Subject: Tracked chassis for our inspection range

Hello,

We build small inspection vehicles and sell them through dealers. Each dealer bolts on the end customer's sensors and looks after the vehicle. We now need a radio-driven tracked robot chassis as a platform for those payloads, for crawl spaces, plant rooms and building sites. We expect to sell 100 a year.

It carries 2 kg on top and runs for 2 hours on a charge. It should reach 1 m/s and turn on the spot. It has to go up and down slopes of 25 degrees, also while turning, and stay put there with the power off. The floors are littered with rubble, so each end of each track should be able to give at least 15 mm. We need 70 mm of clearance between the tracks, standing with the payload on.

To pass our hatches and fit our cases it may be 650 mm long, 470 mm wide and 220 mm high over everything, without payload. One person lifts it, so please stay under 10 kg empty.

The driver steers by a forward camera that looks up and down by at least 25 degrees. There must be a stop button on the vehicle. Releasing it must not start anything, and if the radio drops out the vehicle must stop within a second.

Our payload plates are up to 240 mm wide. They take M3 screws in four lengthwise rows: two rows of four, 60 mm apart, and outside them two rows of three, 180 mm apart. The pitch is 47.5 mm, with the rows staggered by half of it. Heavier frames use four M4 screws at 217 x 190.5 mm. Our chargers are for six-cell lithium packs and have a 5.5 x 2.1 mm plug.

It will see rain, splashes and grit, but no wading. Dealers must be able to reach the electronics and change worn track and wheels with hand tools.

Regards

---

## What 12 kg on a 25 degree slope asks for

I size for the brief's limits: 10 kg plus 2 kg of payload, or 118 N.

- Climbing takes 118 × sin 25° = 50 N, or 25 N a track.
- The outer road axles are 298 mm apart and the tracks 354 mm. With an assumed sideways friction of 0.7, turning takes 0.7 × 118 × 298 / 4 / 354 = 17 N a track.
- An eight-notch sprocket at 32 mm pitch has a pitch radius of 41.8 mm. Climbing while turning therefore takes 42 N × 41.8 mm = 1.8 N m at each sprocket, and holding takes 1.0 N m.
- One turn moves the track 256 mm, so 1 m/s needs 234 rpm.

## Layout: hull high, tracks open

A shallow hull hangs between two tracks, its belly 80 mm up. The sprockets sit high at the front, so the track itself meets obstacles. Coordinates are y rearward and z up from the floor.

| Choice | Weighed against | Why that loses |
|---|---|---|
| Motors in the nose, belt to the sprocket | Motors on the sprocket's axis | The axis lies 22 mm ahead of the nose, so the hull would grow by some 45 mm. The same gearmotor alone gives 1.3 N m, under the 1.8 needed |
| Pinned track links | One-piece rubber band | A cut band is scrap; a dealer can change one link |
| Sprung arms, with a bogie in front | Fixed axles | A 15 mm stone lifts that side by 15 mm; the bogie's pin rises only 15 × 55/96 = 9 mm |
| Sprung idler with a hard stop | Fixed idler | The track would slacken as the front arm rises |

## Drive: 2.2 N m through a short belt

Each side has a 24 V, 80 W brushless motor with brake and 10:1 gearhead. A 16 to 28 tooth HTD 5M belt gives 4560 / 10 / 1.75 = 260 rpm, or 1.1 m/s, at the motor's rated 24 V. The torque is 0.167 × 17.5 = 2.9 N m before losses; I count on 2.2. The brake holds 0.1 × 17.5 = 1.75 N m.

The motors are 96 mm long and the hull is 274 mm wide inside, which leaves 82 mm between them for the camera's bay. They slide in slots to fit and tension the belt. The island inside the belt's guard ends bluntly beside the sprocket's pulley, 3 mm wide at each side; if it followed the pulley all the way, it would run out to two thin points.

The sprocket turns on two 6800 bearings on a dead axle. An outer plate ties the axle's free end to the front suspension shaft, so the 3 mm side plate doesn't carry the whole moment.

## Keeping the track on, and tight

Two sprocket rings drive stubs on both ends of each link. Each ring runs between the link's plate and the stub's flared end, so the track can't walk sideways off it. Along the ground, a 3.6 mm ridge on the links runs in the 7 mm gap between the bogie's and carrier's cheeks, which overlap it by about 7 mm in height. Bevelled skirt ends lead it back in.

The idler's spring pushes with about 34 N. At rated torque the top run pulls 53 N, and the idler feels nearly twice that, so the spring gives way. The thumb nut's spigot then stops the slider after 4 mm. The idler's two strands pull along a line that passes within 10 mm of the rear arm's pivot, so at ride height driving hardly works that arm.

## Springs

The front wheels can rise 20 mm and the rear ones 28 mm. The front spring's 34 N preload acts on a 56 mm lever against the wheels' 31 mm, so it takes 62 N to move them. They carry about 37 N a side at rest and 43 N when braking at 2 m/s², so the nose doesn't dive. The price is too firm a front: at a crawl the hull lifts before the spring moves.

At the rear the shock's lever halves over the travel, from 42 to 21 mm. A long rubber bumper makes up for it.

## Hull, payload and camera

Side plates, deck and belly are screwed to four rails. The lid carries the M3 pattern in blind holes, so payload screws open no way for water. Its own four screws are sunk by 2 mm, as their heads would otherwise stand 1.7 mm proud under a payload plate. The M4 frames screw into steel nuts in the deck, close to the rails.

The camera head tilts 30 degrees each way on a small servo. Its leads leave through a hollow trunnion on the tilt axis, so they twist rather than bend.

## Materials and processes at 100 a year

| Pieces | Material | Process, and what it asks |
|---|---|---|
| Side plates, deck, belly, outer plates | aluminium 5052-H32 | laser-cut; only the belly is bent |
| Sprocket rings, cheeks | aluminium 6061-T6 | laser-cut; bearing seats made in a jig |
| Pivot blocks, sprocket pulleys, caps | aluminium 6061-T6 | milled in two set-ups |
| Cross shafts, sprocket and idler axles | stainless steel 303 | turned or ground |
| Tie rod, shock and roller posts, wheel axles | 42CrMo4 | turned, zinc plated |
| Nose, arms, covers, camera parts | PETG | printed, no tooling; each has a flat face for the bed |
| Lid | ASA | milled from sheet |
| Links (8,000 a year) | PA6 | moulded, with slides for the pin holes |
| Road wheels (1,200), rollers, idlers | acetal | moulded; the seats of rollers and idlers are bored afterwards |
| Tread pads (8,000) | natural rubber | pressed |

## Power and wiring

A 22.2 V, 8 Ah pack holds 178 Wh. At an estimated mean draw of 85 W that is 2.1 hours. It lies in the tail, against the weight of the motors.

The stop button drops the drives' relay and lets both brakes fall in. A latch then waits for centred sticks and a new start command. All cables run inside, apart from a short aerial lead by the deck box.

## Assembly and service

1. Fit lower rails, nose, boards and battery to the belly.
2. Add the side plates with their motors and upper rails, then the cross shafts and deck.
3. Hang arms, wheels and rollers, then belts and sprockets.
4. Pin the links round the wheels and set the thumb nuts.

Four screws free the lid over the main board. A link comes out with two pins, a road wheel with one nut and an idler with one screw. The battery is the awkward one: the whole deck must come off, with 22 screws, the deck box and the switch knob, and its silicone seam has to be cut and renewed.

## Check against the brief

| Target | Verdict |
|---|---|
| 650 x 470 x 220 mm | met: 582 x 422 x 198 |
| Under 10 kg | estimated at 9 kg; to be weighed |
| 2 kg payload, both hole patterns | patterns met; load to be tested |
| 1 m/s | 1.1 at the motor's rated 24 V, about 1.0 at the pack's 22.2 V; to be tested on a low pack |
| Turn on the spot; climb and turn at 25° | 2.2 N m calculated against 1.8 without the track's own friction; to be tested, as is whether the track stays on its guides |
| Hold at 25°, power off | torque met: 1.75 N m against 1.0; weaker brakes and grip to be tested |
| Go down 25° | steady driving met by calculation, at tan 25° = 0.47 against 0.84; stops on the controller's ramp don't tip it, at 0.69, but need as much grip, where only 0.7 is assumed, so grip must be measured and the ramp set to it; hard stops on the brakes missed, at 0.86; to be tested with weaker brakes |
| 15 mm of give | travel met: 20 front, 28 rear; missed at a crawl in front, where 37 N of load can't move a spring that needs 62 N, and at the rear, where 22 N meets 92 × 32 / 60 = 49 N at 15 mm even without the bumper. Softer springs and bumpers must be worked out, with a front preload under 28 × 31 / 56 = 15.5 N, as the front wheels carry only about 37 × 9 / 12 = 28 N a side when empty. Laden, the hull may sink 20 − 15 = 5 mm at rest; give, dive and clearance are to be tested |
| 70 mm clearance | met: 78 under the screw heads; to be tested on softer springs |
| Camera 25° up and down | tilt met: 30 each way; at full downward tilt the tie rod's edge lies 49° below the line of sight, clear of a picture under 98° high; the view is to be tested |
| 2 hours | 2.1 calculated; to be tested |
| Stop button; radio loss within 1 s | controller set to 0.8 s: 0.25 to notice the loss and 1.1 / 2 = 0.55 to ramp down; to be tested |
| Charger plug | plug met; the path behind it takes 1.5 A through a transistor, as a diode would leave the pack a little short of full, and 2 hours take 170 of the 178 Wh; charging is to be tested |
| Rain, splashes and grit | gasket, blind holes, sealed seams, and silicone in the gaps round the camera's lens, lamps and light sensor; against grit, guarded belts and sealed road wheel bearings, while seals for the other bearings still have to be specified; to be tested |
| Hand-tool service | met; the battery is slow |

Weak spots I accept or must mend:

- **Hard stop downhill.** The brakes can pull 84 N. At 11 kg on 25° that is 0.86 of the load on the ground, while the estimated centre of mass (94 mm behind the bogie pin, 112 mm up) tips at 0.84. The tail may lift. On the controller's ramp of 2 m/s² it stays down, at (2 + 4.15) / 8.89 = 0.69; 4 m/s² would reach 0.92. Weaker brakes must stay well under 0.84 too, laden and empty; they have to be worked out against the 1.0 N m for holding and the second for stopping. On the stop button the brakes work alone: at 60 N, or 0.75 of the load when empty, they would take 1.1 × 12 / (60 − 50) = 1.3 s at 12 kg, so that stop must be tested too. The model below has neither these brakes, nor the softer springs and bumpers, nor the sprockets' guards, and can't be released without them.
- **Tie rod.** It lies at y −212, z 85, in a groove under the nose. In front of the nose, at y −229, z 90, it would cross the middle of the picture at full downward tilt, about 18 mm from the lens. Here it lies 8 mm ahead of the tilted lens and 13 mm below its line of sight. Seen from the glass, its upper edge is 58 − 9 = 49 degrees below that line, which clears a picture under 98 degrees high. Whether the camera's picture is that narrow, and how stiff the side plates stay, must be tested.
- **Open sprockets.** A finger can reach them, so guarding is missed. Fixed guards must close the gaps where links meet rings; their shape has to be worked out, as the 470 mm leave 24 mm a side, and grit must still get out.
- **Printed arms.** Their strength at full travel isn't shown. The stress at the crank and the fork, across the printed layers and with creep, has to be worked out and then tested before release.
- **Side plates.** They stand 5 mm above the lid, and the tracks about 21 mm, so a payload wider than the hull needs spacers.

design.py (build123d, millimetres) builds the pieces and their assembly, and ends with product, the parts list, where each made piece names the folder of its shop programs. Part 1 of 3:

FILE: design.py
"""Tracked robot chassis: a shallow hull between two sprung link tracks. The nose points to -y; +x is the robot's left."""
import cmath
import math
from bisect import bisect
from functools import cache
from itertools import accumulate

from build123d import *


# Stock sheet, and holes
THIN, PLATE, THICK = 1.9, 3.04, 4.76
M3_CLOSE, M3_CLEAR, M4_CLEAR, CSK_D, INSERT_D, CLINCH_D = 3.2, 3.4, 4.5, 6.8, 4, 4.2
EDGE = 0.3  # lead-in on turned pieces
SPLINE_SEAT, PIN_SEAT = 3.97, 3.98  # reamed for the servo's spline, and for a 4 m6 dowel

# Track. Places along the side are (y, z); w is measured outward from a track's centre line.
PITCH, LINKS, TRACK_X = 32, 40, 177
LINK_W, STUB_W = 21.5, 30  # half widths of the plate and over the stubs
KNUCKLE_R, KNUCKLE_SPLITS, KNUCKLE_PLAY = 3, (3.2, 13.3), 0.3
STUB_NECK_D, STUB_D, STUB_FLARE = 7, 8.6, (25.4, 28)
PIN_BORE, PIN_PILOT, PIN_HEAD_BORE, PIN_HEAD_DEPTH, PIN_LENGTH = 3.2, 2.5, 5.8, 3, 55
LINK_TOP, LINK_SET_BACK, PAD_TOP, TREAD_TOP = 1, 3.5, 3, 7  # heights over the pin
RIDGE_TOP, RIDGE_W, RIDGE_SET_BACK, RIDGE_HOLE_D, RIDGE_HOLE_Z = 12.5, 3.6, 7.6, 2.5, 8
RIDGE_CREST, RIDGE_POINT = 1.2, 2.5  # crest and ends come to this width over this length, so that the ridge finds its way between the guides
PEG_D, PEG_H, PEG_X = 3, 2, 12
PAD_HALF = 11
SIDE_BLOCK = [(20, 11), (16, 11), (16, 8.5), (13.5, 6.5), (8, 11), (4.5, 11), (4.5, 7), (15, -1.5), (15.5, -11), (20, -11), (20, -5), (21.5, -5), (21.5, 0), (20, 0)]
CENTRE_BLOCK = [(0, -2), (3, -2), (10, -8.5), (10, -11), (3.5, -11), (0, -8)]
SIPES, SIPE_W, SIPE_DEPTH = (-6.5, -4, 1, 3.5, 8.8), 1, 1
PIN_Z, BENDS = TREAD_TOP, (-60, 30)  # how far a hinge bends round a wheel, and back
NOTCH_SWING = (-40, 45)  # how far a free link swings about a stub that sits in a sprocket
IDLER_LINKS = range(17, 25)  # those that lie on the idler or come to it first
SAG = 0.005  # a link's weight over the track's tension

# Hull
HULL_X = 137  # inner face of a side plate
SIDE_X = HULL_X + PLATE
SIDE_FRONT, SIDE_REAR, SIDE_TOP, BELLY_Z, SIDE_CORNERS = -262, 208, 148, 80, (14, 25)
SIDE_HOLES = [(-86, 142), (172, 141)]
DECK_Z, TAIL_Y, HULL_PLAY = 135, 184, 0.2
FLOOR_Z, ROOF_Z = BELLY_Z + THIN, DECK_Z - THIN
RAIL, RAIL_ENDS = 10, (-159, 164)
RAIL_X, RAIL_ZS = HULL_X - RAIL / 2, (FLOOR_Z + RAIL / 2, ROOF_Z - RAIL / 2)
RAIL_UPRIGHT_HOLES, RAIL_CROSS_HOLES = (-153, -105, 10, 125), (-144, -43, 63, 160)
BACKING, BACKING_SCREWS = (42, 30, 10), [(y, z) for y in (-17, 17) for z in (-11.5, 11.5)]  # behind the rear shock's post
BELLY_FRONT, BEND_R, FLANGE_Y = -196, 2, 165
TAIL_SCREWS = [(x, 174.5) for x in (-131, -30, 30, 88, 120, 131)]
HATCH, HATCH_Y, HATCH_R = (160, 206), -6, 10
GASKET_OUT, GASKET, GASKET_GROOVE = 3, (4, 2), (4.763, 1.4)  # its middle lies this far outside the hatch
TIE_ROD, TIE_ROD_D = (-212, 85), 5  # under the nose, below the camera's picture

# Nose: sections (y, z) of its outer face, at the camera's notch and at the sides
NOSE_BACK, NOSE_FRONT, NOSE_STEP = -162, -220, (42, 58)
NOSE_MIDDLE = [(-209, ROOF_Z), (NOSE_FRONT, 121.5), (NOSE_FRONT, 93.5), (-206, BELLY_Z)]
NOSE_SIDE = [(-202, ROOF_Z), (NOSE_FRONT, 115.5), (NOSE_FRONT, 99), (-201, BELLY_Z)]
NOTCH, NOTCH_WALL = [(28, -225), (28, -186.5), (17.5, -176.5)], 3
BAY_LIP = BELLY_FRONT + 5  # the belly laps the nose from here on
MOTOR_BAY = [(NOSE_BACK + 1, 129.5), (-190, 129.5), (-200, 123.5), (-206.5, 113), (-206.5, 99), (-200, 88.5), (BAY_LIP, 83.2), (BAY_LIP, FLOOR_Z - 1), (NOSE_BACK + 1, FLOOR_Z - 1)]
NOSE_TOP_SCREWS = [(s * x, y) for s in (-1, 1) for x, y in ((22.5, -171), (44, -195), (90, -195), (RAIL_X, -191))]
NOSE_FOOT_SCREWS, NOSE_END_SCREWS = [(-22.5, -171), (22.5, -171)], [(-212.5, 101), (-212.5, 113)]

# Lid and deck fittings
LID_H, LID_X, LID_REAR = 8, 121, 118
LID_BROW = [(0, -121), (24, -121), (56, -109.5), (LID_X + 10, -109.5)]  # top edge of the bevelled step
LID_CORNERS = [(95, -123), (LID_X, -95), (LID_X, 104), (107, LID_REAR)]
LID_ROWS = (-88.5, 102)
LID_SCREWS = [(x, y) for x in (-90.5, 90.5) for y in LID_ROWS]
LID_SINK, LID_SINK_D = 2, 6.2  # keeps their heads below payload plates
LID_MOUNTS = [(x, y) for x in (-108.5, 108.5) for y in LID_ROWS]
MOUNT_BORE, MOUNT_DEPTH, MOUNT_NUT_D = 7.5, 4.5, 5.4
PAYLOAD_Y, PAYLOAD_PITCH, PAYLOAD_TAP, PAYLOAD_DRILL = 6, 47.5, 6, 7  # the holes are blind
PAYLOAD_HOLES = [(s * x, PAYLOAD_Y + PAYLOAD_PITCH * k) for s in (-1, 1) for x, rows in ((30, (-1.5, -0.5, 0.5, 1.5)), (90, (-1, 0, 1))) for k in rows]
LAMP, LAMP_BORE = (34, -105), 3.9
BOX, BOX_SIZE, BOX_WALL = (-92, 168), (60, 32, 10), 2
BOX_SCREWS = [(BOX[0] + x, y) for x in (-25.5, 25.5) for y in (157, TAIL_SCREWS[0][1])]
BOX_FEED, AERIAL_FEED, GROMMET_D = (-92, 159.5), (-45, 159.5), 8  # cable ways through the deck, which pass the plugs
KNOB, KNOB_HOLES = (104.5, 173), (6.2, 12.5)  # in the flange, which carries the switch, and in the deck
ANTENNA_X, ANTENNA_Y, ANTENNA_TOP, SOCKET_Z, SOCKET_HOLE = 94, 204, 198, 114, 6.5  # SMA, 1/4-36
STOP_BUTTON, STOP_DEPTH, CHARGE_JACK = (0, 106), 22, (45, 106)  # (x, z) on the tail

# Camera head
TILT_AXIS, TILT_RANGE, CAMERA_FRONT, CAMERA_BACK = (-198, 108), 30, -214, -189
CAMERA_SIZE, CAMERA_FACE_T, CAMERA_R = (35, 33), 4, 3
CAMERA_SCREWS = [(x, z) for x in (-13.5, 13.5) for z in (-12.5, 12.5)]
CAMERA_EYES = [(0, 0, 12), (-10, 6, 7), (-10, -6, 7), (10.5, 0, 3)]  # lens, two lamps, light sensor: x, z, d
CAMERA_EYE_PLAY = 0.6  # on the diameter of their holes in the face; the case's pocket locates the board
CAMERA_BOARD = (30, 19, 8)
SERVO, SERVO_OFFSET, SPLINE_D, SPLINE_LENGTH, TRUNNION_D = (17, 8, 20), 4.5, 4, 4, 11
PLUG_WAY, LEAD_X, LEAD_GROOVE = 7.5, -25.5, 5  # passes a three-pin Molex PicoBlade plug beside a lead
SERVO_X = (CAMERA_SIZE[0] - SERVO[0]) / 2
CHEEK_X, CHEEK_T, CHEEK_SIZE, CHEEK_Y = 18, 4, (24, 38), -202
LUG_YS, LUG_HEIGHT, LUG_SCREW_X, LUG_SCREW_ZS = (-190, -180.5), 29, 25, (-11, 11)
CHEEK_DEPTH = NOTCH[0][0] - CHEEK_X - 0.2

# Inside
BATTERY, BATTERY_Y, TRAY_WALL, TRAY_H = (218, 45, 44), 133, 2.4, 14  # the pack lies in the tail, against the weight of the drives
TRAY_SCREWS = [(side * 115.5, BATTERY_Y + y) for side in (-1, 1) for y in (-16, 16)]
BATTERY_TOP, FOAM_PAD, FOAM_X = FLOOR_Z + TRAY_WALL + BATTERY[2], (20, 35, 5.1), 70  # the deck squeezes the pads from 7 to 4.8; they are drawn nearly so
LANE_XS, LANE_ZS, COMB_T = (114, 119), (107, 110), 4  # of the leads that pass the battery's ends
DRIVER, DRIVER_AT, DRIVER_SCREW_Y = (46, 62, 18), (92, 45), 26
BOARD, BOARD_Y, BOARD_T, STANDOFF_H = (110, 90), 40, 1.6, 8
BOARD_HOLES = [(x, y) for x in (-51, 51) for y in (-41, 41)]
BOARD_Z = BELLY_Z + STANDOFF_H
RECEIVER, RECEIVER_AT, TRANSMITTER, THERMAL_PAD_T = (22, 32, 8), (62, -28), (28, 16, 6), 1
TRANSMITTER_AT = (BOX[0], BOX[1] + 5)
# Sockets on the main board: x and y of the first pin, pins, their pitch, and height
SOCKETS = {"battery": (-42, 32, 2, 7.2, 16), "right power": (-41, 17, 2, 5, 11), "left power": (-41, 7.5, 2, 5, 11), "switch": (43, 32, 2, 2.5, 7), "stop": (43, 23, 2, 2.5, 7),
           "charge": (43, 14, 2, 2.5, 7), "receiver": (43, 5, 3, 2.5, 7), "video": (-48, -8, 3, 1.25, 4.2), "right signal": (-48, -24, 4, 2.5, 7), "left signal": (41, -24, 4, 2.5, 7),
           "camera": (-30, -39, 3, 1.25, 4.2), "servo": (-20, -39, 3, 1.25, 4.2), "lamp": (28, -39, 2, 2.5, 7), "right brake": (-42, -39, 2, 2.5, 7), "left brake": (39, -39, 2, 2.5, 7)}

# Drive. The belt is HTD 5M, 235 long and 9 wide
SPROCKET, TEETH, SPROCKET_PHASE = (-242, 115.5), 8, 93
PITCH_R = PITCH / 2 / math.sin(math.pi / TEETH)
RING_D, RING_W, NOTCH_D, NOTCH_FLANK = 90, 22, 7.8, 30
LEAD_ANGLE, LEAD_DEPTH = 30, 1.9  # bevels that lead the track in between the rings and between the cheeks
LEAD_W = LEAD_DEPTH / math.tan(math.radians(LEAD_ANGLE))
WINDOW_RS, WINDOW_ANGLE = (21, 32), 28
HUB_D, SPIGOT_D, HUB_BORE, HUB_W, HUB_BOLTS = 40, 25, 15, 27, 33
CAP_D, CAP_T, CAP_SINK = 42, 5.4, 3.3
BELT_PITCH, BELT_W, BELT_BACK, BELT_CENTRES, BELT_X = 5, 9, 1.5, 61.76, 146.8
BELT_ADJUST = (-2, 1.5)  # the motor slides in this far to take the belt on, and out this far to tension it
PULLEY_TEETH, PULLEY_T, GROOVE_R, GROOVE_DEPTH, PULLEY_LEAD, PULLEY_FLANGE = (16, 28), 10.4, 1.65, 2.2, 0.8, 28
PULLEY_DS = [round(n * BELT_PITCH / math.pi - 1.14, 2) for n in PULLEY_TEETH]
MOTOR_Z, MOTOR_PILOT, MOTOR_BOLTS, MOTOR_SHAFT = 106, 25, 35, 8
MOTOR_STEPS = [(40, -96, -76), (45, -76, -43), (42, -43, 0)]  # brake, motor and gearhead, as (diameter, from, to)
MOTOR = (SPROCKET[0] + math.sqrt(BELT_CENTRES ** 2 - (SPROCKET[1] - MOTOR_Z) ** 2), MOTOR_Z)
BELT_LEAN = math.degrees(math.asin((MOTOR_Z - SPROCKET[1]) / BELT_CENTRES))
GUARD_RS, GUARD_WALL, GUARD_FLOOR, GUARD_HEIGHTS = (24.7, 15.3), 3.5, 1, (11.3, 21)  # inside it at the two pulleys; its rim, and the hood over the motor's pulley
GUARD_END, GUARD_PLAY, GUARD_FOOT, HOOD_WALL = RING_D / 2 + 0.6, 1, 3.6, 2
ISLAND_START = 19  # from the sprocket's axis; nearer to it the guard's island would run out to thin points
GUARD_SCREWS, HOOD_SCREWS = [(37, -7), (37, 7)], [(75.5, -19), (75.5, 19)]
AXLE_PILOT, AXLE_BOLTS = 12, 18
OUTER_X, OUTER_R, OUTER_BORE, OUTER_BOLTS = 208, 20, 20, 28

# Suspension
FRONT_PIVOT, BOGIE_PIN, REAR_PIVOT, CARRIER_BOLT = (-145, 108), (-114, 30), (102, 98), (176, 30)
SHAFT_D, BUSH_D, BUSH_LENGTH = 10, 12, 10
BLOCK, BLOCK_SINK, BLOCK_SCREWS = (28, 20, 9), 4, [(y, z) for y in (-10, 10) for z in (-4.5, 4.5)]
HUB_INNER, HUB_ROOM = -26.7, 1.4  # w at which the arms' hubs begin; room outside them for the bush's flange and end play
# An arm: radii at hub and tip and of the sleeve that reaches in to the hull, hub's outer w, outer and inner edge as (length, w), fork's depth and gap, distance of its cross pin from the tip, and that pin's length
FRONT_ARM = dict(ends=(FRONT_PIVOT, BOGIE_PIN), radii=(17, 6.5), sleeve=13, hub=10, outer=[(28, 10), (50, 18)], inner=[(38, -6), (52, -15.8)], fork=27, gap=17.2, dowel=11, pin=30)
REAR_ARM = dict(ends=(REAR_PIVOT, CARRIER_BOLT), radii=(11, 6), sleeve=11, hub=2, outer=[(45, 2), (49, 20)], inner=[(54, -23), (60, -14)], fork=28, gap=17, dowel=15, pin=30)
ARM_RIM, ARM_CHANNEL, ARM_BLEND, FORK_ROOT_R = 1.8, 3.5, 6, 2
STRAP, STRAP_EYE, STRAP_HOLE = (20, 3, 1), 7, 2.5  # raised on the front fork's outer prong
CROSS_RIB = 50  # in the rear arm's channel
CHEEK_GAP, CHEEK_R, CHEEK_CORNER = 7, 7, 3
# The cheeks' skirts reach down beside the links' ridge and keep the track on. Their bevelled ends, about a road wheel and about the idler
SKIRT_NOSE, SKIRT_TAIL = [(-6, 7), (-13.5, -2), (-5, -13)], [(0, -32.5), (17, -25), (28, -8), (28, 8), (22, 13.5)]
BOGIE_BOLT = 35  # length of its shoulder
CHEEK_W = CHEEK_GAP / 2 + THICK
WHEEL_R, WHEEL_WS, WHEEL_WEB = 15, (15, 21), 3  # clears the links
WHEEL_BORE, WHEEL_BOSS, BUSH_FLANGE_T, TOMMY_D = 7, (10.6, 10.2), 1, 2  # the boss's diameter and inner w
WHEEL_Z = PIN_Z + KNUCKLE_R + WHEEL_R + 0.1
BOGIE_SPACERS, BOGIE_RANGE = [(-24, -4), (30, -4)], (-35, 5)
ROAD_AXLES = [(y, WHEEL_Z) for y in (-155, -59, 143)]
IDLER_R, IDLER_RIM, IDLER_LIP, IDLER_WS, IDLER_SPOKES, SPOKE_T = 35, 6, 2.5, (11, 21), 7, 2.4  # clears the links
IDLER, IDLER_TRAVEL = (247, 47), (-4, 14)
CARRIER_SPACER, CARRIER_WAIST = (248, 32), [(207, 53), (197, 35.5), (178, 35.5), (161, 43), (150, 32)]
# A spring pushes the idlers back on a slider. It sits on a thumb nut, whose spigot stops the slider when the drive pulls
SLIDER, SLIDER_WEB, SLIDER_R, SLIDER_PLAY, SLIDER_BORE = (13, 11), 17, 1.5, 0.3, 8
TENSION_POST, POST_D, POST_SEAT, STUD_LENGTH = (211, IDLER[1]), 9, 5, 25
THUMB_D, THUMB_T, THUMB_TAP, THUMB_PITCH, THUMB_TURNS = 16, 3.5, 8, 0.7, (-1, 12)
THUMB_Y = TENSION_POST[0] + POST_D / 2 - THUMB_TURNS[0] * THUMB_PITCH
IDLER_SPRING = dict(wire=1.2, outer=12.2, active_coils=8.5, free_length=39, fitted_length=round(IDLER[0] - SLIDER[0] / 2 - THUMB_Y - THUMB_T, 1))  # 34 N, which pulls the track to 19 N
ROLLER_R, ROLLERS = 14, [(-130, 137), (152, 137.5)]  # clears the links
ROLLER_WS, ROLLER_LEAD, ROLLER_HOLES, ROLLER_HOLE_D, ROLLER_HOLE_R = (3, 21), 1.8, 8, 3.8, 9.55  # the ridge runs between the two drums
POST_FLANGE, POST_BOLTS, FOOT_T, WASHER_T, KEEPER_T = 20, 14, 3, 1.5, 2.5
EYE_W, EYE_R, SPRING_D, SPRING_SEATS, PISTON_AT = 6, 4, 16, (25, 82), 43  # shocks of 100 between eyes
FRONT_SHOCK = dict(top=(-79, 124), eye=BOGIE_PIN, travel=25, wire=1.9, coils=11, bumper=8)
REAR_SHOCK = dict(top=(147, 109), eye=(209.5, 31), travel=28, wire=2, coils=9, bumper=25)  # the long bumper, 80 Shore A, makes up for the shrinking lever: the wheel's force rises from 20 to 130 N
BACKING_AT = (REAR_SHOCK["top"][0], sum(RAIL_ZS) / 2)
BEARINGS = {"F684": (4, 5.6, 9, 4), "685": (5, 6.9, 11, 5), "6800": (10, 12.9, 19, 5)}  # bore, inner ring, outside, width
SEATS = {"F684": 8.99, "685": 10.96, "6800": 18.96}  # N7 in aluminium, tighter in acetal
BEARING_FLANGE = (10.3, 1)  # of an F684
SLIDER_W = CHEEK_W + 0.2
WHEEL_SEAT, IDLER_SEAT = CHEEK_W - 2.85, SLIDER_W + KEEPER_T  # w of the bearings' inner faces
CLAMP_GAP = 0.4  # an axle ends this far short of the rings that its end screw clamps

# Turned pieces: steps (diameter, from, to) along z, outside and inside
SEAT_IN, SEAT_OUT = TRACK_X - HUB_W - SIDE_X, OUTER_X - SIDE_X
SPROCKET_AXLE = [(AXLE_PILOT - 0.03, -3, 0), (24, 0, FOOT_T), (12, FOOT_T, SEAT_IN), (10, SEAT_IN, SEAT_OUT)]
SPROCKET_HUB = [(SPIGOT_D - 0.1, -HUB_W, -RING_W), (HUB_D, -RING_W, RING_W), (SPIGOT_D - 0.1, RING_W, HUB_W)], [(SEATS["6800"], -HUB_W, 5 - HUB_W), (HUB_BORE, 5 - HUB_W, HUB_W - 5), (SEATS["6800"], HUB_W - 5, HUB_W)]
AXLE_COLLAR = [(12.6, 0, OUTER_X - TRACK_X - HUB_W)], [(10.2, 0, OUTER_X - TRACK_X - HUB_W)]
AXLE_SLEEVE = [(12.6, 0, 2 * HUB_W - 10)], [(10.2, 0, 2 * HUB_W - 10)]
FLANGE_LENGTH = OUTER_X - TRACK_X - FRONT_ARM["hub"] - HUB_ROOM
PLATE_FLANGE = [(34, 0, 3), (18, 3, FLANGE_LENGTH)], [(SHAFT_D, 0, FLANGE_LENGTH)]
FRONT_SHAFT, REAR_SHAFT = [(SHAFT_D - 0.03, -209.5, 209.5)], [(SHAFT_D - 0.03, -183.5, 183.5)]
CLIP_X, CLIP_GROOVE = TRACK_X + REAR_ARM["hub"] + HUB_ROOM, (8, 1.1)  # DIN 6799
EYE_SEAT = TRACK_X - EYE_W / 2 - 0.1 - SIDE_X
SHOCK_POST = [(POST_FLANGE, 0, FOOT_T), (8, FOOT_T, EYE_SEAT), (4, EYE_SEAT, EYE_SEAT + 13)]
ROLLER_W = ROLLER_WS[1] - 10  # w of the inner face of a roller's two bearings
ROLLER_SEAT = TRACK_X - ROLLER_WS[1] - SIDE_X
ROLLER_POST = [(POST_FLANGE, 0, FOOT_T), (8, FOOT_T, ROLLER_SEAT - 1.5), (6.8, ROLLER_SEAT - 1.5, ROLLER_SEAT), (5, ROLLER_SEAT, ROLLER_SEAT + 2 * ROLLER_WS[1] - CLAMP_GAP)]
WHEEL_AXLE = [(4, -24.5, -WHEEL_SEAT), (5.5, -WHEEL_SEAT, WHEEL_SEAT), (4, WHEEL_SEAT, 24.5)]
BUSH_END = WHEEL_WS[0] + WHEEL_WEB + BUSH_FLANGE_T  # w at which a road wheel's nut bears
BUSH_TIP = BUSH_END - WHEEL_SEAT - BEARINGS["F684"][3]
WHEEL_BUSH = [(9, 0, BUSH_FLANGE_T), (WHEEL_BORE + 0.08, BUSH_FLANGE_T, BUSH_TIP - 0.8), (5.5, BUSH_TIP - 0.8, BUSH_TIP)], [(4.1, 0, BUSH_TIP)]  # takes the nut's load to the bearing's inner ring
IDLER_SLEEVE = [(SLIDER_BORE + 0.06, 0, 2 * SLIDER_W)], [(5.1, 0, 2 * SLIDER_W)]
TENSION_POST_STEPS = [(POST_SEAT + 0.03, 0.3 - CHEEK_W, -CHEEK_GAP / 2), (POST_D, -CHEEK_GAP / 2, CHEEK_GAP / 2), (POST_SEAT + 0.03, CHEEK_GAP / 2, CHEEK_W - 0.3)]
THUMB_LENGTH = THUMB_T + IDLER_SPRING["fitted_length"] + IDLER_TRAVEL[0]
THUMB_NUT = [(THUMB_D, 0, THUMB_T), (9, THUMB_T, THUMB_LENGTH)], [(4, 0, THUMB_TAP), (M4_CLEAR, THUMB_TAP, THUMB_LENGTH)]
IDLER_END = IDLER_SEAT + 10
IDLER_AXLE, TIE_ROD_STEPS = [(5, CLAMP_GAP - IDLER_END, IDLER_END - CLAMP_GAP)], [(TIE_ROD_D, -HULL_X, HULL_X)]
CHEEK_SPACER = [(8, 0, CHEEK_GAP)], [(3, 0, CHEEK_GAP)]
CARRIER_SLEEVE = [(10, 0, CHEEK_GAP)], [(5.2, 0, CHEEK_GAP)]
ROLLER_SLEEVE = [(6.8, 0, 2 * (ROLLER_W - KEEPER_T))], [(5.2, 0, 2 * (ROLLER_W - KEEPER_T))]
BEARING_WASHER = [(6.8, 0, WASHER_T)], [(3.2, 0, WASHER_T)]
KEEPER = [(12, 0, 1), (6.8, 1, KEEPER_T)], [(5.2, 0, KEEPER_T)]  # its flange keeps a plastic wheel from creeping off its bearing
END_TAP, END_DRILL = 9, 11  # depths of an M3 hole in a shaft's end

UP, DOWN = (Align.CENTER, Align.CENTER, Align.MIN), (Align.CENTER, Align.CENTER, Align.MAX)
CUT = Mode.SUBTRACT


# ---------------------------------------------------------------- sketches
def offset_of(point, origin):
    return point[0] - origin[0], point[1] - origin[1]


def heading(a, b):
    return math.degrees(math.atan2(b[1] - a[1], b[0] - a[0]))


def polar(radius, angle, centre=(0, 0)):
    return centre[0] + radius * math.cos(math.radians(angle)), centre[1] + radius * math.sin(math.radians(angle))


def bolt_circle(d, count, start=90, centre=(0, 0)):
    return [polar(d / 2, start + 360 * k / count, centre) for k in range(count)]


def both_sides(half):
    """An outline's right half, completed by its mirror image."""
    return half + [(-x, y) for x, y in reversed(half) if x]


def outline(points, plane=Plane.XY):
    face = Face(Wire.make_polygon([plane.from_local_coords(p) for p in points]))
    return face if face.normal_at().dot(plane.z_dir) > 0 else -face


def wrapped(circles, plane=Plane.XY):
    """The outline of a band laid counter-clockwise round circles (x, y, r); it passes inside those of negative radius."""
    spans, point = [], lambda p: Vector(p.real, p.imag)
    for (x0, y0, r0), (x1, y1, r1) in zip(circles, circles[1:] + circles[:1]):
        a, b = complex(x0, y0), complex(x1, y1)
        way = cmath.rect(1, cmath.phase(b - a) - math.asin((r1 - r0) / abs(b - a)))
        spans.append((point(a - 1j * way * r0), point(b - 1j * way * r1), point(way)))
    edges = []
    for (start, end, way), following in zip(spans, spans[1:] + spans[:1]):
        edges += [Edge.make_line(start, end), Edge.make_tangent_arc(end, way, following[0])]
    return Face(Wire(edges)).moved(plane.location)


def stepped(steps, way=1):
    """Points (r, z) along turned steps, with a lead-in on each edge that stands out; way is -1 in a bore."""
    points = []
    for k, (d, start, end) in enumerate(steps):
        first, last = (not 0 <= n < len(steps) or way * (d - steps[n][0]) > 4 * EDGE for n in (k - 1, k + 1))
        lead = EDGE if end - start > 2 else EDGE / 3
        points += [(d / 2 - way * lead, start), (d / 2, start + lead)] if first else [(d / 2, start)]
        points += [(d / 2, end - lead), (d / 2 - way * lead, end)] if last else [(d / 2, end)]
    return points


def half_section(outside, inside=None):
    bore = stepped(inside, -1) if inside else [(0, outside[0][1]), (0, outside[-1][2])]
    return outline(stepped(outside) + bore[::-1], Plane.XZ)


def end_hole(z, way):
    """Half section of a blind M3 hole that enters at z and runs the given way."""
    return outline([(0, z), (1.5, z), (1.5, z + way * END_TAP), (1.25, z + way * END_TAP), (1.25, z + way * END_DRILL), (0, z + way * (END_DRILL + 0.75))], Plane.XZ)


def discs(points, d, plane=Plane.XY):
    return [Face(Wire.make_circle(d / 2, Plane(plane.from_local_coords(p), plane.x_dir, plane.z_dir))) for p in points]


# ---------------------------------------------------------------- track
def link_bores():
    """Holes along x, as (d, y, z, from, to): the pin enters at -x and forms its own thread in the knuckle at +x, which locks it."""
    recess = STUB_W - PIN_HEAD_DEPTH
    return [(PIN_HEAD_BORE, 0, 0, -STUB_W, -recess), (PIN_BORE, 0, 0, -recess, KNUCKLE_SPLITS[0]), (PIN_BORE, PITCH, 0, -KNUCKLE_SPLITS[1], KNUCKLE_SPLITS[1]),
            (RIDGE_HOLE_D, PITCH / 2, -RIDGE_HOLE_Z, -RIDGE_W, RIDGE_W), (PIN_PILOT, 0, 0, KNUCKLE_SPLITS[1], recess), (PIN_HEAD_BORE, 0, 0, recess, STUB_W)]


def make_ridge():
    """The guide on a link's inner face, about the link's middle."""
    root, crest = PITCH / 2 - LINK_SET_BACK - 0.5, PITCH / 2 - RIDGE_SET_BACK
    with BuildPart(mode=Mode.PRIVATE) as ridge:
        extrude(outline(both_sides([(RIDGE_W / 2, -KNUCKLE_R), (RIDGE_W / 2 - 0.15, RIDGE_POINT - RIDGE_TOP), (RIDGE_CREST / 2, -RIDGE_TOP)]), Plane.XZ), root, both=True)
        for way in (-1, 1):
            point = [(RIDGE_CREST / 2, root), (RIDGE_W - RIDGE_CREST / 2, root - 2 * RIDGE_POINT), (RIDGE_W, root + PITCH / 4)]
            slope = Vector(0, way * (crest - root), KNUCKLE_R - RIDGE_TOP)
            extrude(outline([(x, way * y) for x, y in both_sides(point)], Plane.XY.offset(-KNUCKLE_R)), RIDGE_TOP, slope.normalized(), mode=CUT)
    return ridge.part


def make_track_link(bored=True):
    """Its own pin lies on the x axis, the next link's at y = PITCH; the tread faces +z."""
    inner, outer = KNUCKLE_SPLITS
    knuckles = [(0, -inner, inner), (0, outer, LINK_W), (0, -LINK_W, -outer), (PITCH, inner + KNUCKLE_PLAY, outer - KNUCKLE_PLAY), (PITCH, KNUCKLE_PLAY - outer, -inner - KNUCKLE_PLAY)]
    with BuildPart() as link:
        with Locations((0, PITCH / 2, LINK_TOP)):
            Box(2 * LINK_W, PITCH - 2 * LINK_SET_BACK, LINK_TOP + KNUCKLE_R, align=DOWN)
        for y, start, end in knuckles:
            with BuildSketch(Plane.YZ.offset(start)):
                with Locations((y, 0)):
                    Circle(KNUCKLE_R)
                with Locations((y, LINK_TOP)):
                    Rectangle(LINK_SET_BACK, LINK_TOP + KNUCKLE_R, align=(Align.MAX if y else Align.MIN, Align.MAX))
            extrude(amount=end - start)
        stub = [(LINK_W, 0), (LINK_W, STUB_NECK_D / 2), (STUB_FLARE[0], STUB_NECK_D / 2), (STUB_FLARE[1], STUB_D / 2), (STUB_W, STUB_D / 2), (STUB_W, 0)]
        for side in (-1, 1):
            revolve(outline([(side * x, r) for x, r in stub]), Axis.X)
        add(make_ridge().moved(Pos(0, PITCH / 2, 0)))
        with Locations((-PEG_X, PITCH / 2, LINK_TOP), (PEG_X, PITCH / 2, LINK_TOP)):
            Cylinder(PEG_D / 2 + 0.05, PEG_H + 0.2, align=DOWN, mode=CUT)
        for d, y, z, start, end in link_bores() if bored else []:
            extrude(discs([(y, z)], d, Plane.YZ.offset(start)), end - start, mode=CUT)
    return link.part


def make_track_pad():
    blocks = [SIDE_BLOCK, [(-x, y) for x, y in SIDE_BLOCK], both_sides(CENTRE_BLOCK)]
    with BuildPart() as pad:
        Box(2 * LINK_W, 2 * PAD_HALF, PAD_TOP - LINK_TOP, align=UP)
        extrude([outline(block) for block in blocks], TREAD_TOP - LINK_TOP)
        with Locations(*[(0, y, TREAD_TOP - LINK_TOP) for y in SIPES]):
            Box(2 * STUB_W, SIPE_W, SIPE_DEPTH, align=DOWN, mode=CUT)
        extrude(discs([(-PEG_X, 0), (PEG_X, 0)], PEG_D), -PEG_H)
    return pad.part


# ---------------------------------------------------------------- hull
def post_screws():
    """Those of the rear shock's post aside, which go on into the backing."""
    return [hole for p in ROLLERS + [FRONT_SHOCK["top"]] for hole in bolt_circle(POST_BOLTS, 3, 270, p)]


def backed_screws():
    return bolt_circle(POST_BOLTS, 3, 270, REAR_SHOCK["top"])


def backing_screws():
    return [(BACKING_AT[0] + y, BACKING_AT[1] + z) for y, z in BACKING_SCREWS]


def along_belt(points):
    """Places (y, z) of points whose x runs from the sprocket's axis to the motor's."""
    return [polar(math.hypot(*p), BELT_LEAN + heading((0, 0), p), SPROCKET) for p in points]


def motor_screws():
    """Along the belt: above, below and behind the motor's shaft."""
    return [polar(MOTOR_BOLTS / 2, angle, (BELT_CENTRES, 0)) for angle in (90, -90, 0)]


def motor_slot(centre, d, start=BELT_ADJUST[0]):
    """What a round thing sweeps as the motor slides; x runs along the belt."""
    return wrapped([(centre[0] + shift, centre[1], d / 2) for shift in (start, BELT_ADJUST[1])])


def side_plate_holes():
    """Places (y, z) of the countersunk, the tapped and the plain holes."""
    sunk = [(y, z) for y in RAIL_CROSS_HOLES for z in RAIL_ZS] + NOSE_END_SCREWS + [TIE_ROD] + backing_screws()
    tapped = bolt_circle(AXLE_BOLTS, 6, 90, SPROCKET) + [(p[0] + y, p[1] + z) for p in (FRONT_PIVOT, REAR_PIVOT) for y, z in BLOCK_SCREWS]
    return sunk, tapped + post_screws() + along_belt(GUARD_SCREWS + HOOD_SCREWS), SIDE_HOLES + backed_screws()


def make_side_plate(side):
    """x runs rearward and y up; the countersinks face away from the hull."""
    top, bottom = SIDE_CORNERS
    sunk, tapped, plain = side_plate_holes()
    above, below, behind = motor_screws()
    slots = [motor_slot((BELT_CENTRES, 0), MOTOR_PILOT + 0.2), motor_slot(above, M3_CLOSE), motor_slot(below, M3_CLOSE), motor_slot(behind, M3_CLOSE, -MOTOR_BOLTS / 4)]
    with BuildPart() as plate:
        extrude(wrapped([(SIDE_FRONT + bottom, BELLY_Z + bottom, bottom), (SIDE_REAR - bottom, BELLY_Z + bottom, bottom), (SIDE_REAR - top, SIDE_TOP - top, top), (SIDE_FRONT + top, SIDE_TOP - top, top)]), PLATE)
        for places, d in (([SPROCKET], AXLE_PILOT), ([FRONT_PIVOT, REAR_PIVOT], SHAFT_D + 0.4), (plain, M3_CLEAR), (tapped, 3)):
            extrude(discs(places, d), PLATE, mode=CUT)
        for slot in slots:
            extrude(slot.moved(Pos(*SPROCKET) * Rot(0, 0, BELT_LEAN)), PLATE, mode=CUT)
        with Locations(*[Pos(y, z, PLATE) if side > 0 else Pos(y, z) * Rot(180, 0, 0) for y, z in sunk]):
            CounterSinkHole(M3_CLEAR / 2, CSK_D / 2, PLATE, 90)
    return plate.part


def rail_screws():
    return [(side * RAIL_X, y) for side in (-1, 1) for y in RAIL_UPRIGHT_HOLES]


def driver_screws():
    return [(side * DRIVER_AT[0], DRIVER_AT[1] + y) for side in (-1, 1) for y in (-DRIVER_SCREW_Y, DRIVER_SCREW_Y)]


def belly_holes():
    """Holes as (places, d): in the floor (x, y), in the tail (x, z) and in the flange (x, y)."""
    return ([(rail_screws() + NOSE_FOOT_SCREWS + TRAY_SCREWS + driver_screws(), M3_CLEAR), ([(x, BOARD_Y + y) for x, y in BOARD_HOLES], CLINCH_D)],
            [([(-ANTENNA_X, SOCKET_Z), (ANTENNA_X, SOCKET_Z)], SOCKET_HOLE), ([STOP_BUTTON], 16.2), ([CHARGE_JACK], 8.2)],
            [(TAIL_SCREWS + BOX_SCREWS[1::2], CLINCH_D), ([KNOB], KNOB_HOLES[0])])


def make_belly():
    """Floor, tail and the flange under the deck, bent from one sheet"""
    half, outer = HULL_X - HULL_PLAY, BEND_R + THIN
    floor, tail, flange = belly_holes()
    with BuildPart() as belly:
        with BuildSketch(Plane.YZ) as section:
            Polygon((BELLY_FRONT, BELLY_Z), (TAIL_Y, BELLY_Z), (TAIL_Y, ROOF_Z), (FLANGE_Y, ROOF_Z), (FLANGE_Y, ROOF_Z - THIN), (TAIL_Y - THIN, ROOF_Z - THIN), (TAIL_Y - THIN, FLOOR_Z), (BELLY_FRONT, FLOOR_Z), align=None)
            fillet([v for v in section.vertices() if abs(v.X - TAIL_Y) < 0.01], outer)
            fillet([v for v in section.vertices() if abs(v.X - TAIL_Y + THIN) < 0.01], BEND_R)
        extrude(amount=half, both=True)
        extrude(outline(both_sides(NOTCH), Plane.XY.offset(BELLY_Z)), THIN, mode=CUT)
        for holes, plane in ((floor, Plane.XY.offset(BELLY_Z)), (tail, Plane.XZ.offset(-TAIL_Y)), (flange, Plane.XY.offset(ROOF_Z - THIN))):
            for places, d in holes:
                extrude(discs(places, d, plane), THIN, mode=CUT)
    return belly.part


def make_deck():
    half = HULL_X - HULL_PLAY
    edge = NOTCH[:0:-1] + [(NOTCH[0][0], NOSE_MIDDLE[0][0]), (NOSE_STEP[0], NOSE_MIDDLE[0][0]), (NOSE_STEP[1], NOSE_SIDE[0][0]), (half, NOSE_SIDE[0][0]), (half, TAIL_Y)]
    with BuildPart() as deck:
        extrude(outline(both_sides(edge)), THIN)
        with BuildSketch(), Locations((0, HATCH_Y)):
            RectangleRounded(*HATCH, HATCH_R)
        extrude(amount=THIN, mode=CUT)
        for places, d in ((rail_screws() + NOSE_TOP_SCREWS + TAIL_SCREWS + BOX_SCREWS[1::2], M3_CLEAR), (LID_SCREWS + BOX_SCREWS[::2], CLINCH_D), (LID_MOUNTS, MOUNT_NUT_D), ([KNOB], KNOB_HOLES[1]), ([BOX_FEED, AERIAL_FEED], GROMMET_D)):
            extrude(discs(places, d), THIN, mode=CUT)
    return deck.part


def rail_reliefs():
    """Places (y, z) on a rail where the tip of a post's screw would meet it."""
    return [(round(y, 1), round(z - RAIL_ZS[1], 1)) for y, z in post_screws() if abs(z - RAIL_ZS[1]) < RAIL / 2]


def make_rail():
    with BuildPart() as rail:
        with Locations((0, sum(RAIL_ENDS) / 2)):
            Box(RAIL, RAIL_ENDS[1] - RAIL_ENDS[0], RAIL)
        extrude(discs([(0, y) for y in RAIL_UPRIGHT_HOLES], 3), RAIL / 2, both=True, mode=CUT)
        for spots, d in (([(y, 0) for y in RAIL_CROSS_HOLES], 3), (rail_reliefs(), M3_CLEAR)):
            extrude(discs(spots, d, Plane.YZ), RAIL / 2, both=True, mode=CUT)
    return rail.part


def backing_holes():
    return BACKING_SCREWS + [offset_of(p, BACKING_AT) for p in backed_screws()]


def make_post_backing():
    """Spreads the rear shock post's moment over the side plate, from rail to rail"""
    with BuildPart() as backing:
        Box(*BACKING, align=UP)
        extrude(discs(backing_holes(), 3), BACKING[2], mode=CUT)
    return backing.part


def lug_screws():
    return [(side * LUG_SCREW_X, TILT_AXIS[1] + z) for side in (-1, 1) for z in LUG_SCREW_ZS]


def make_nose():
    back = [(BELLY_FRONT - HULL_PLAY, BELLY_Z), (BELLY_FRONT - HULL_PLAY, FLOOR_Z), (NOSE_BACK, FLOOR_Z), (NOSE_BACK, ROOF_Z)]  # the belly's edge lies in a rebate
    stations = [(HULL_X, NOSE_SIDE), (NOSE_STEP[1], NOSE_SIDE), (NOSE_STEP[0], NOSE_MIDDLE)]
    bay = NOTCH[0][0] + NOTCH_WALL
    with BuildPart() as nose:
        loft([outline(front + back, Plane.YZ.offset(x)) for x, front in [(-x, f) for x, f in stations] + stations[::-1]], ruled=True)
        extrude(outline(both_sides(NOTCH)), DECK_Z, mode=CUT)
        extrude(wrapped([(*TIE_ROD, TIE_ROD_D / 2 + 0.5), (TIE_ROD[0], BELLY_Z, TIE_ROD_D / 2 + 0.5)], Plane.YZ), HULL_X, both=True, mode=CUT)  # groove into which the tie rod comes from below
        for side in (-1, 1):
            extrude(outline(MOTOR_BAY, Plane.YZ.offset(side * bay)), side * HULL_X, mode=CUT)
            extrude(discs(NOSE_END_SCREWS, INSERT_D, Plane.YZ.offset(side * HULL_X)), -side * 7, mode=CUT)
        with BuildSketch(Plane.XZ.offset(-LUG_YS[1])), Locations((0, TILT_AXIS[1])):  # seats of the cheeks' lugs
            Rectangle(2 * NOTCH[0][0], LUG_HEIGHT + 0.4)
        extrude(amount=LUG_YS[1] - LUG_YS[0], mode=CUT)
        extrude(discs(lug_screws(), 1.8, Plane.XZ.offset(-LUG_YS[1])), -8, mode=CUT)
        extrude(discs([(LEAD_X, TILT_AXIS[1])], PLUG_WAY, Plane.XZ.offset(-LUG_YS[1])), LUG_YS[1] - NOSE_BACK, mode=CUT)  # the head's leads are drawn through here as it slides in
        extrude(discs(NOSE_TOP_SCREWS, INSERT_D, Plane.XY.offset(ROOF_Z)), -6, mode=CUT)
        extrude(discs(NOSE_FOOT_SCREWS, INSERT_D, Plane.XY.offset(FLOOR_Z)), 6, mode=CUT)
    return nose.part


def round_hatch(width):
    """A band along the gasket's line."""
    with BuildSketch(mode=Mode.PRIVATE) as band, Locations((0, HATCH_Y)):
        for out, mode in ((GASKET_OUT + width / 2, Mode.ADD), (GASKET_OUT - width / 2, CUT)):
            RectangleRounded(HATCH[0] + 2 * out, HATCH[1] + 2 * out, HATCH_R + out, mode=mode)
    return band.sketch


def make_gasket():
    """It hangs from its groove's floor, and the deck squeezes it by 30%"""
    with BuildPart() as gasket:
        extrude(round_hatch(GASKET[0]), -GASKET[1])
    return gasket.part


def make_lid():
    rear = [(LID_X + 10, LID_REAR + 10)]
    with BuildPart() as lid:
        with BuildSketch() as plan:
            add(outline(both_sides(LID_BROW[1:] + rear)))
            offset(amount=LID_H, kind=Kind.INTERSECTION)
        loft([plan.sketch.face(), outline(both_sides(LID_BROW[1:] + rear), Plane.XY.offset(LID_H))], ruled=True)
        extrude(outline(both_sides([(LID_CORNERS[0][0], -140)] + LID_CORNERS)), LID_H, mode=Mode.INTERSECT)
        for places, d in ((LID_SCREWS, M3_CLEAR), ([LAMP], LAMP_BORE)):
            extrude(discs(places, d), LID_H, mode=CUT)
        for d, depth in ((3, PAYLOAD_TAP), (2.5, PAYLOAD_DRILL)):
            extrude(discs(PAYLOAD_HOLES, d, Plane.XY.offset(LID_H)), -depth, mode=CUT)
        extrude(round_hatch(GASKET_GROOVE[0]), GASKET_GROOVE[1], mode=CUT)
        extrude(discs(LID_SCREWS, LID_SINK_D, Plane.XY.offset(LID_H)), -LID_SINK, mode=CUT)
        with Locations(*[(x, y, LID_H) for x, y in LID_MOUNTS]):
            CounterBoreHole(M4_CLEAR / 2, MOUNT_BORE / 2, MOUNT_DEPTH)
    return lid.part


def make_deck_box():
    """Covers the video transmitter, and presses it onto its thermal pad."""
    length, width, height = BOX_SIZE
    screws = [offset_of(p, BOX) for p in BOX_SCREWS]
    with BuildPart() as box:
        Box(length, width, height, align=UP)
        fillet(box.edges().filter_by(Axis.Z), 1.5)
        Box(length - 18, width - 2 * BOX_WALL, height - BOX_WALL, align=UP, mode=CUT)
        with Locations((*offset_of(TRANSMITTER_AT, BOX), height)), GridLocations(TRANSMITTER[0] - 6, 0, 2, 1):
            Box(2, TRANSMITTER[1], height - TRANSMITTER[2] - THERMAL_PAD_T, align=DOWN)
        with Locations(*[(x, y, height) for x, y in screws]):
            CounterBoreHole(M3_CLEAR / 2, 3.1, 2)
        with Locations((length / 2, 4, 0)):
            Box(22, 3, 5.5, align=UP, mode=CUT)  # way out for the aerial lead
    return box.part


def make_tapped_rod(steps):
    """With an M3 hole in each end."""
    with BuildPart() as rod:
        revolve(half_section(steps), Axis.Z)
        for z, way in ((steps[0][1], 1), (steps[-1][2], -1)):
            revolve(end_hole(z, way), Axis.Z, mode=CUT)
    return rod.part


def make_battery_tray():
    """The deck holds the pack down in it, on two foam pads"""
    length, width, _ = BATTERY
    ears, reach = [offset_of(p, (0, BATTERY_Y)) for p in TRAY_SCREWS], LANE_XS[1] + 3
    low, high = (z - FLOOR_Z for z in LANE_ZS)
    with BuildPart() as tray:
        Box(length + 2 * TRAY_WALL + 0.6, width + 2 * TRAY_WALL + 0.6, TRAY_H, align=UP)
        fillet(tray.edges().filter_by(Axis.Z), 3)
        extrude(discs(ears, 11), 8)
        with BuildSketch(Plane.XZ):  # combs, into which the leads snap
            add(outline(both_sides([(reach, 0), (reach, high + 3)])))
            with Locations(*[(side * x, (low + high) / 2) for side in (-1, 1) for x in LANE_XS]):
                SlotCenterToCenter(high - low, 2.8, rotation=90, mode=CUT)
                Rectangle(1.8, 6, align=(Align.CENTER, Align.MIN), mode=CUT)
        extrude(amount=COMB_T / 2, both=True)
        with Locations((0, 0, TRAY_WALL)):
            Box(length + 0.6, width + 0.6, 60, align=UP, mode=CUT)
        extrude(discs(ears, INSERT_D), 8, mode=CUT)
    return tray.part


def make_main_board():
    """Fuse, relay with its latch, brake switch, 5 V converter and controller"""
    with BuildPart() as board:
        Box(*BOARD, BOARD_T, align=UP)
        extrude(discs(BOARD_HOLES, 3.2), BOARD_T, mode=CUT)
    return board.part


# ---------------------------------------------------------------- camera head, about the tilt axis
FACE_Y = CAMERA_FRONT - TILT_AXIS[0]
CASE_Y = FACE_Y + CAMERA_FACE_T


def make_camera_face():
    with BuildPart() as face:
        with BuildSketch(Plane.XZ.offset(-CASE_Y)):
            RectangleRounded(*CAMERA_SIZE, CAMERA_R)
        extrude(amount=CAMERA_FACE_T)
        chamfer(face.edges().group_by(Axis.Y)[0], 0.6)
        for x, z, d in CAMERA_EYES:
            extrude(discs([(x, z)], d + CAMERA_EYE_PLAY, Plane.XZ.offset(-CASE_Y)), CAMERA_FACE_T, mode=CUT)
        with Locations(Plane.XZ.offset(-FACE_Y)), Locations(*CAMERA_SCREWS):
            CounterBoreHole(1.2, 2.3, 2)
    return face.part


def make_camera_case():
    """Holds camera and servo; it turns on its hollow trunnion and on the servo's shaft."""
    front, half = Plane.XZ.offset(-CASE_Y), CAMERA_SIZE[0] / 2
    with BuildPart() as case:
        with BuildSketch(front):
            RectangleRounded(*CAMERA_SIZE, CAMERA_R)
        extrude(amount=CASE_Y - (CAMERA_BACK - TILT_AXIS[0]))
        extrude(discs([(0, 0)], TRUNNION_D, Plane.YZ), -CHEEK_X - CHEEK_T)
        with BuildSketch(front):
            Rectangle(CAMERA_BOARD[0] + 0.4, CAMERA_BOARD[1] + 0.4)
        extrude(amount=-CAMERA_BOARD[2], mode=CUT)
        with BuildSketch(Plane.YZ.offset(half)), Locations((0, -SERVO_OFFSET)):  # the servo's pocket
            Rectangle(SERVO[1] + 0.2, SERVO[2] + 0.2)
        extrude(amount=-SERVO[0], mode=CUT)
        with BuildSketch(front), Locations((-7, 0)):  # room for the leads
            Rectangle(16, 8)
        extrude(amount=CASE_Y - SERVO[1] / 2 - 0.1, mode=CUT)
        extrude(discs([(0, 0)], PLUG_WAY, Plane.YZ), -2 * half, mode=CUT)
        extrude(discs(CAMERA_SCREWS, 1.8, front), -6, mode=CUT)
    return case.part


def make_camera_cheek(bore, grooved=False):
    """z points away from the camera; bore takes the trunnion or the servo's spline."""
    with BuildPart() as cheek:
        with BuildSketch() as plan, Locations((0, CHEEK_Y - TILT_AXIS[0])):
            Rectangle(*CHEEK_SIZE[::-1])
            chamfer(plan.vertices(), 4.5)
        extrude(amount=CHEEK_T)
        with BuildSketch():  # hub and lug
            Circle(TRUNNION_D / 2 + 3)
            with Locations((0, sum(LUG_YS) / 2 - TILT_AXIS[0])):
                Rectangle(LUG_HEIGHT, LUG_YS[1] - LUG_YS[0])
        extrude(amount=CHEEK_DEPTH)
        Hole(bore / 2)
        if grooved:  # the leads turn rearward here, clear of the notch's wall
            with Locations((0, 0, CHEEK_T)):
                Box(LEAD_GROOVE, LUG_YS[1] - TILT_AXIS[0], CHEEK_DEPTH, align=(Align.CENTER, Align.MIN, Align.MIN), mode=CUT)
        extrude(discs([(z, LUG_SCREW_X - CHEEK_X) for z in LUG_SCREW_ZS], 2.4, Plane.XZ.offset(TILT_AXIS[0] - LUG_YS[1])), LUG_YS[1] - LUG_YS[0], mode=CUT)
    return cheek.part


# ---------------------------------------------------------------- drive
def make_sprocket_ring(windows=True):
    """z = 0 faces the links. The inner ring has no windows: it is the lid of the belt's guard."""
    inner, outer = WINDOW_RS
    flank = [polar(NOTCH_D / 2, way * (90 + NOTCH_FLANK)) for way in (-1, 1)]
    mouth = [polar(10, way * NOTCH_FLANK, start) for way, start in zip((-1, 1), flank)]
    with BuildPart() as ring:
        with BuildSketch(mode=Mode.PRIVATE) as window:
            Circle(outer)
            Circle(inner, mode=CUT)
            Polygon((0, 0), polar(40, 180 / TEETH - WINDOW_ANGLE / 2), polar(40, 180 / TEETH + WINDOW_ANGLE / 2), align=None, mode=Mode.INTERSECT)
            fillet(window.vertices(), 1.5)
        with BuildSketch():
            Circle(RING_D / 2)
            with PolarLocations(PITCH_R, TEETH):
                Circle(NOTCH_D / 2, mode=CUT)
                Polygon(flank[0], mouth[0], mouth[1], flank[1], align=None, mode=CUT)
            if windows:
                with PolarLocations(0, TEETH):
                    add(window.sketch, mode=CUT)
            with PolarLocations(HUB_BOLTS / 2, 4):
                Circle(M3_CLEAR / 2, mode=CUT)
            Circle(SPIGOT_D / 2 + 0.05, mode=CUT)
        extrude(amount=PLATE)
        revolve(outline([(RING_D / 2 - LEAD_W, 0), (RING_D / 2 + LEAD_W, 0), (RING_D / 2 + LEAD_W, 2 * LEAD_DEPTH)], Plane.XZ), Axis.Z, mode=CUT)
    return ring.part

def make_sprocket_cap():
    """Fills the room between the outer ring and the outer plate, and takes the screws' heads."""
    with BuildPart() as cap:
        Cylinder(CAP_D / 2, CAP_T, align=UP)
        Hole(SPIGOT_D / 2)
        with Locations((0, 0, CAP_T)), PolarLocations(HUB_BOLTS / 2, 4):
            CounterBoreHole(M3_CLEAR / 2, 3, CAP_SINK)
    return cap.part


def make_sprocket_hub():
    with BuildPart() as hub:
        revolve(half_section(*SPROCKET_HUB), Axis.Z)
        with PolarLocations(HUB_BOLTS / 2, 4):
            Hole(M3_CLEAR / 2)
    return hub.part


def pulley_section(k):
    """HTD 5M grooves in pulley k of PULLEY_TEETH."""
    radius = PULLEY_DS[k] / 2
    with BuildSketch() as section:
        Circle(radius)
        with PolarLocations(radius - GROOVE_DEPTH + GROOVE_R + 1, PULLEY_TEETH[k]):
            SlotCenterToCenter(2, 2 * GROOVE_R, mode=CUT)
    return section.sketch


def make_sprocket_pulley():
    radius = PULLEY_DS[1] / 2
    with BuildPart() as pulley:
        extrude(pulley_section(1), PULLEY_T)
        revolve(outline([(radius - PULLEY_LEAD, PULLEY_T), (radius + 1, PULLEY_T), (radius + 1, PULLEY_T - PULLEY_LEAD - 1)], Plane.XZ), Axis.Z, mode=CUT)  # leads it into the belt
        Hole(SPIGOT_D / 2)
        with PolarLocations(HUB_BOLTS / 2, 4):
            Hole(1.5)
    return pulley.part


def guard_band(extra):
    return wrapped([(0, 0, GUARD_RS[0] + extra), (BELT_CENTRES + BELT_ADJUST[1], 0, GUARD_RS[1] + extra)])


def make_belt_guard():
    """A tray under the inner ring, whose rim and island leave only the belt's channel; x runs toward the motor"""
    (small, large), rim = [d / 2 for d in PULLEY_DS], GUARD_HEIGHTS[0]
    inset = GROOVE_DEPTH + GUARD_PLAY
    with BuildPart() as guard:
        extrude(guard_band(GUARD_WALL), rim)
        with BuildSketch(Plane.XY.offset(GUARD_FLOOR)):
            add(guard_band(0))
            add(wrapped([(0, 0, large - inset), (BELT_CENTRES, 0, small - inset)]), mode=CUT)
            Circle(large + GUARD_PLAY)
            Rectangle(ISLAND_START, 2 * large, align=(Align.MIN, Align.CENTER))
        extrude(amount=rim, mode=CUT)
        Cylinder(GUARD_END, rim, align=UP, mode=Mode.INTERSECT)
        Hole(SPROCKET_AXLE[1][0] / 2 + 0.3)
        with Locations(*[(x, y, rim) for x, y in GUARD_SCREWS]):
            CounterBoreHole(M3_CLEAR / 2, 3.2, rim - GUARD_FOOT)
    return guard.part


def make_pulley_hood():
    """Closes the guard over the motor's pulley. It comes off to tension the belt"""
    (rim, cap), start = GUARD_HEIGHTS, GUARD_END + 0.2
    above, below, _ = motor_screws()
    with BuildPart() as hood:
        extrude(guard_band(HOOD_WALL), cap + HOOD_WALL)
        extrude(wrapped([(*below, 6.5), *[(*ear, 4) for ear in HOOD_SCREWS], (*above, 6.5)]), GUARD_FOOT)
        extrude(guard_band(0), cap, mode=CUT)
        with BuildSketch(Plane.XY.offset(rim + PLATE)):  # its front wall, outboard of the pulley's flange
            add(guard_band(0))
            Circle(start + 2, mode=Mode.INTERSECT)
        extrude(amount=cap - rim - PLATE)
        Hole(start)
        for screw in motor_screws():
            extrude(motor_slot(screw, 6.4), 2, mode=CUT)
        extrude(discs(HOOD_SCREWS, M3_CLEAR), GUARD_FOOT, mode=CUT)
    return hood.part


def make_sprocket_axle():
    with BuildPart() as axle:
        revolve(half_section(SPROCKET_AXLE), Axis.Z)
        revolve(end_hole(SEAT_OUT, -1), Axis.Z, mode=CUT)
        extrude(discs(bolt_circle(AXLE_BOLTS, 6), M3_CLEAR), FOOT_T, mode=CUT)
    return axle.part


def make_outer_plate():
    span = math.dist(SPROCKET, FRONT_PIVOT)
    with BuildPart() as plate:
        with BuildSketch():
            SlotCenterToCenter(span, 2 * OUTER_R, rotation=90)
            with Locations((0, span / 2)):
                Circle(OUTER_BORE / 2, mode=CUT)
                with PolarLocations(OUTER_BOLTS / 2, 6):
                    Circle(1.5, mode=CUT)
        extrude(amount=PLATE)
        with Locations((0, -span / 2, PLATE)):
            CounterSinkHole(M3_CLEAR / 2, CSK_D / 2, PLATE, 90)
    return plate.part


def make_plate_flange():
    """Ties the outer plate to the front shaft and keeps the arm on."""
    with BuildPart() as flange:
        revolve(half_section(*PLATE_FLANGE), Axis.Z)
        extrude(discs(bolt_circle(OUTER_BOLTS, 6, 0), M3_CLEAR), 3, mode=CUT)
        extrude(discs([(0, FLANGE_LENGTH - 7)], 4, Plane.YZ), 10, mode=CUT)
    return flange.part


def make_sleeve(steps):
    """Collars, spacers and washers"""
    with BuildPart() as sleeve:
        revolve(half_section(*steps), Axis.Z)
    return sleeve.part


# ---------------------------------------------------------------- suspension
def make_shaft(steps):
    with BuildPart() as shaft:
        revolve(half_section(steps), Axis.Z)
    return shaft.part


def make_rear_shaft():
    with BuildPart() as shaft:
        revolve(half_section(REAR_SHAFT), Axis.Z)
        with BuildSketch(Plane.XZ), Locations(*[(CLIP_GROOVE[0] / 2, side * (CLIP_X + CLIP_GROOVE[1] / 2)) for side in (-1, 1)]):
            Rectangle(2, CLIP_GROOVE[1], align=(Align.MIN, Align.CENTER))
        revolve(axis=Axis.Z, mode=CUT)
    return shaft.part


def make_post(steps, tapped=False):
    with BuildPart() as post:
        revolve(half_section(steps), Axis.Z)
        extrude(discs(bolt_circle(POST_BOLTS, 3, 270), M3_CLEAR), FOOT_T, mode=CUT)
        if tapped:
            revolve(end_hole(steps[-1][2], -1), Axis.Z, mode=CUT)
    return post.part


def make_pivot_block():
    with BuildPart() as block:
        Box(*BLOCK, align=UP)
        fillet(block.edges().filter_by(Axis.Z), 2)
        Hole(SHAFT_D / 2)
        with Locations(*[(y, z, BLOCK[2]) for y, z in BLOCK_SCREWS]):
            CounterBoreHole(M3_CLEAR / 2, 3, BLOCK_SINK)
        extrude(discs([(0, BLOCK[2] / 2)], 4, Plane.XZ), -BLOCK[1], mode=CUT)
    return block.part


def arm_lean(arm):
    """The angle between an arm's centre line and its flat back."""
    return math.degrees(math.asin((arm["radii"][0] - arm["radii"][1]) / math.dist(*arm["ends"])))


def arm_holes(arm):
    """Places (x, z) of the bolt and the cross pin."""
    length = math.dist(*arm["ends"])
    return [polar(length - back, -arm_lean(arm)) for back in (0, arm["dowel"])]
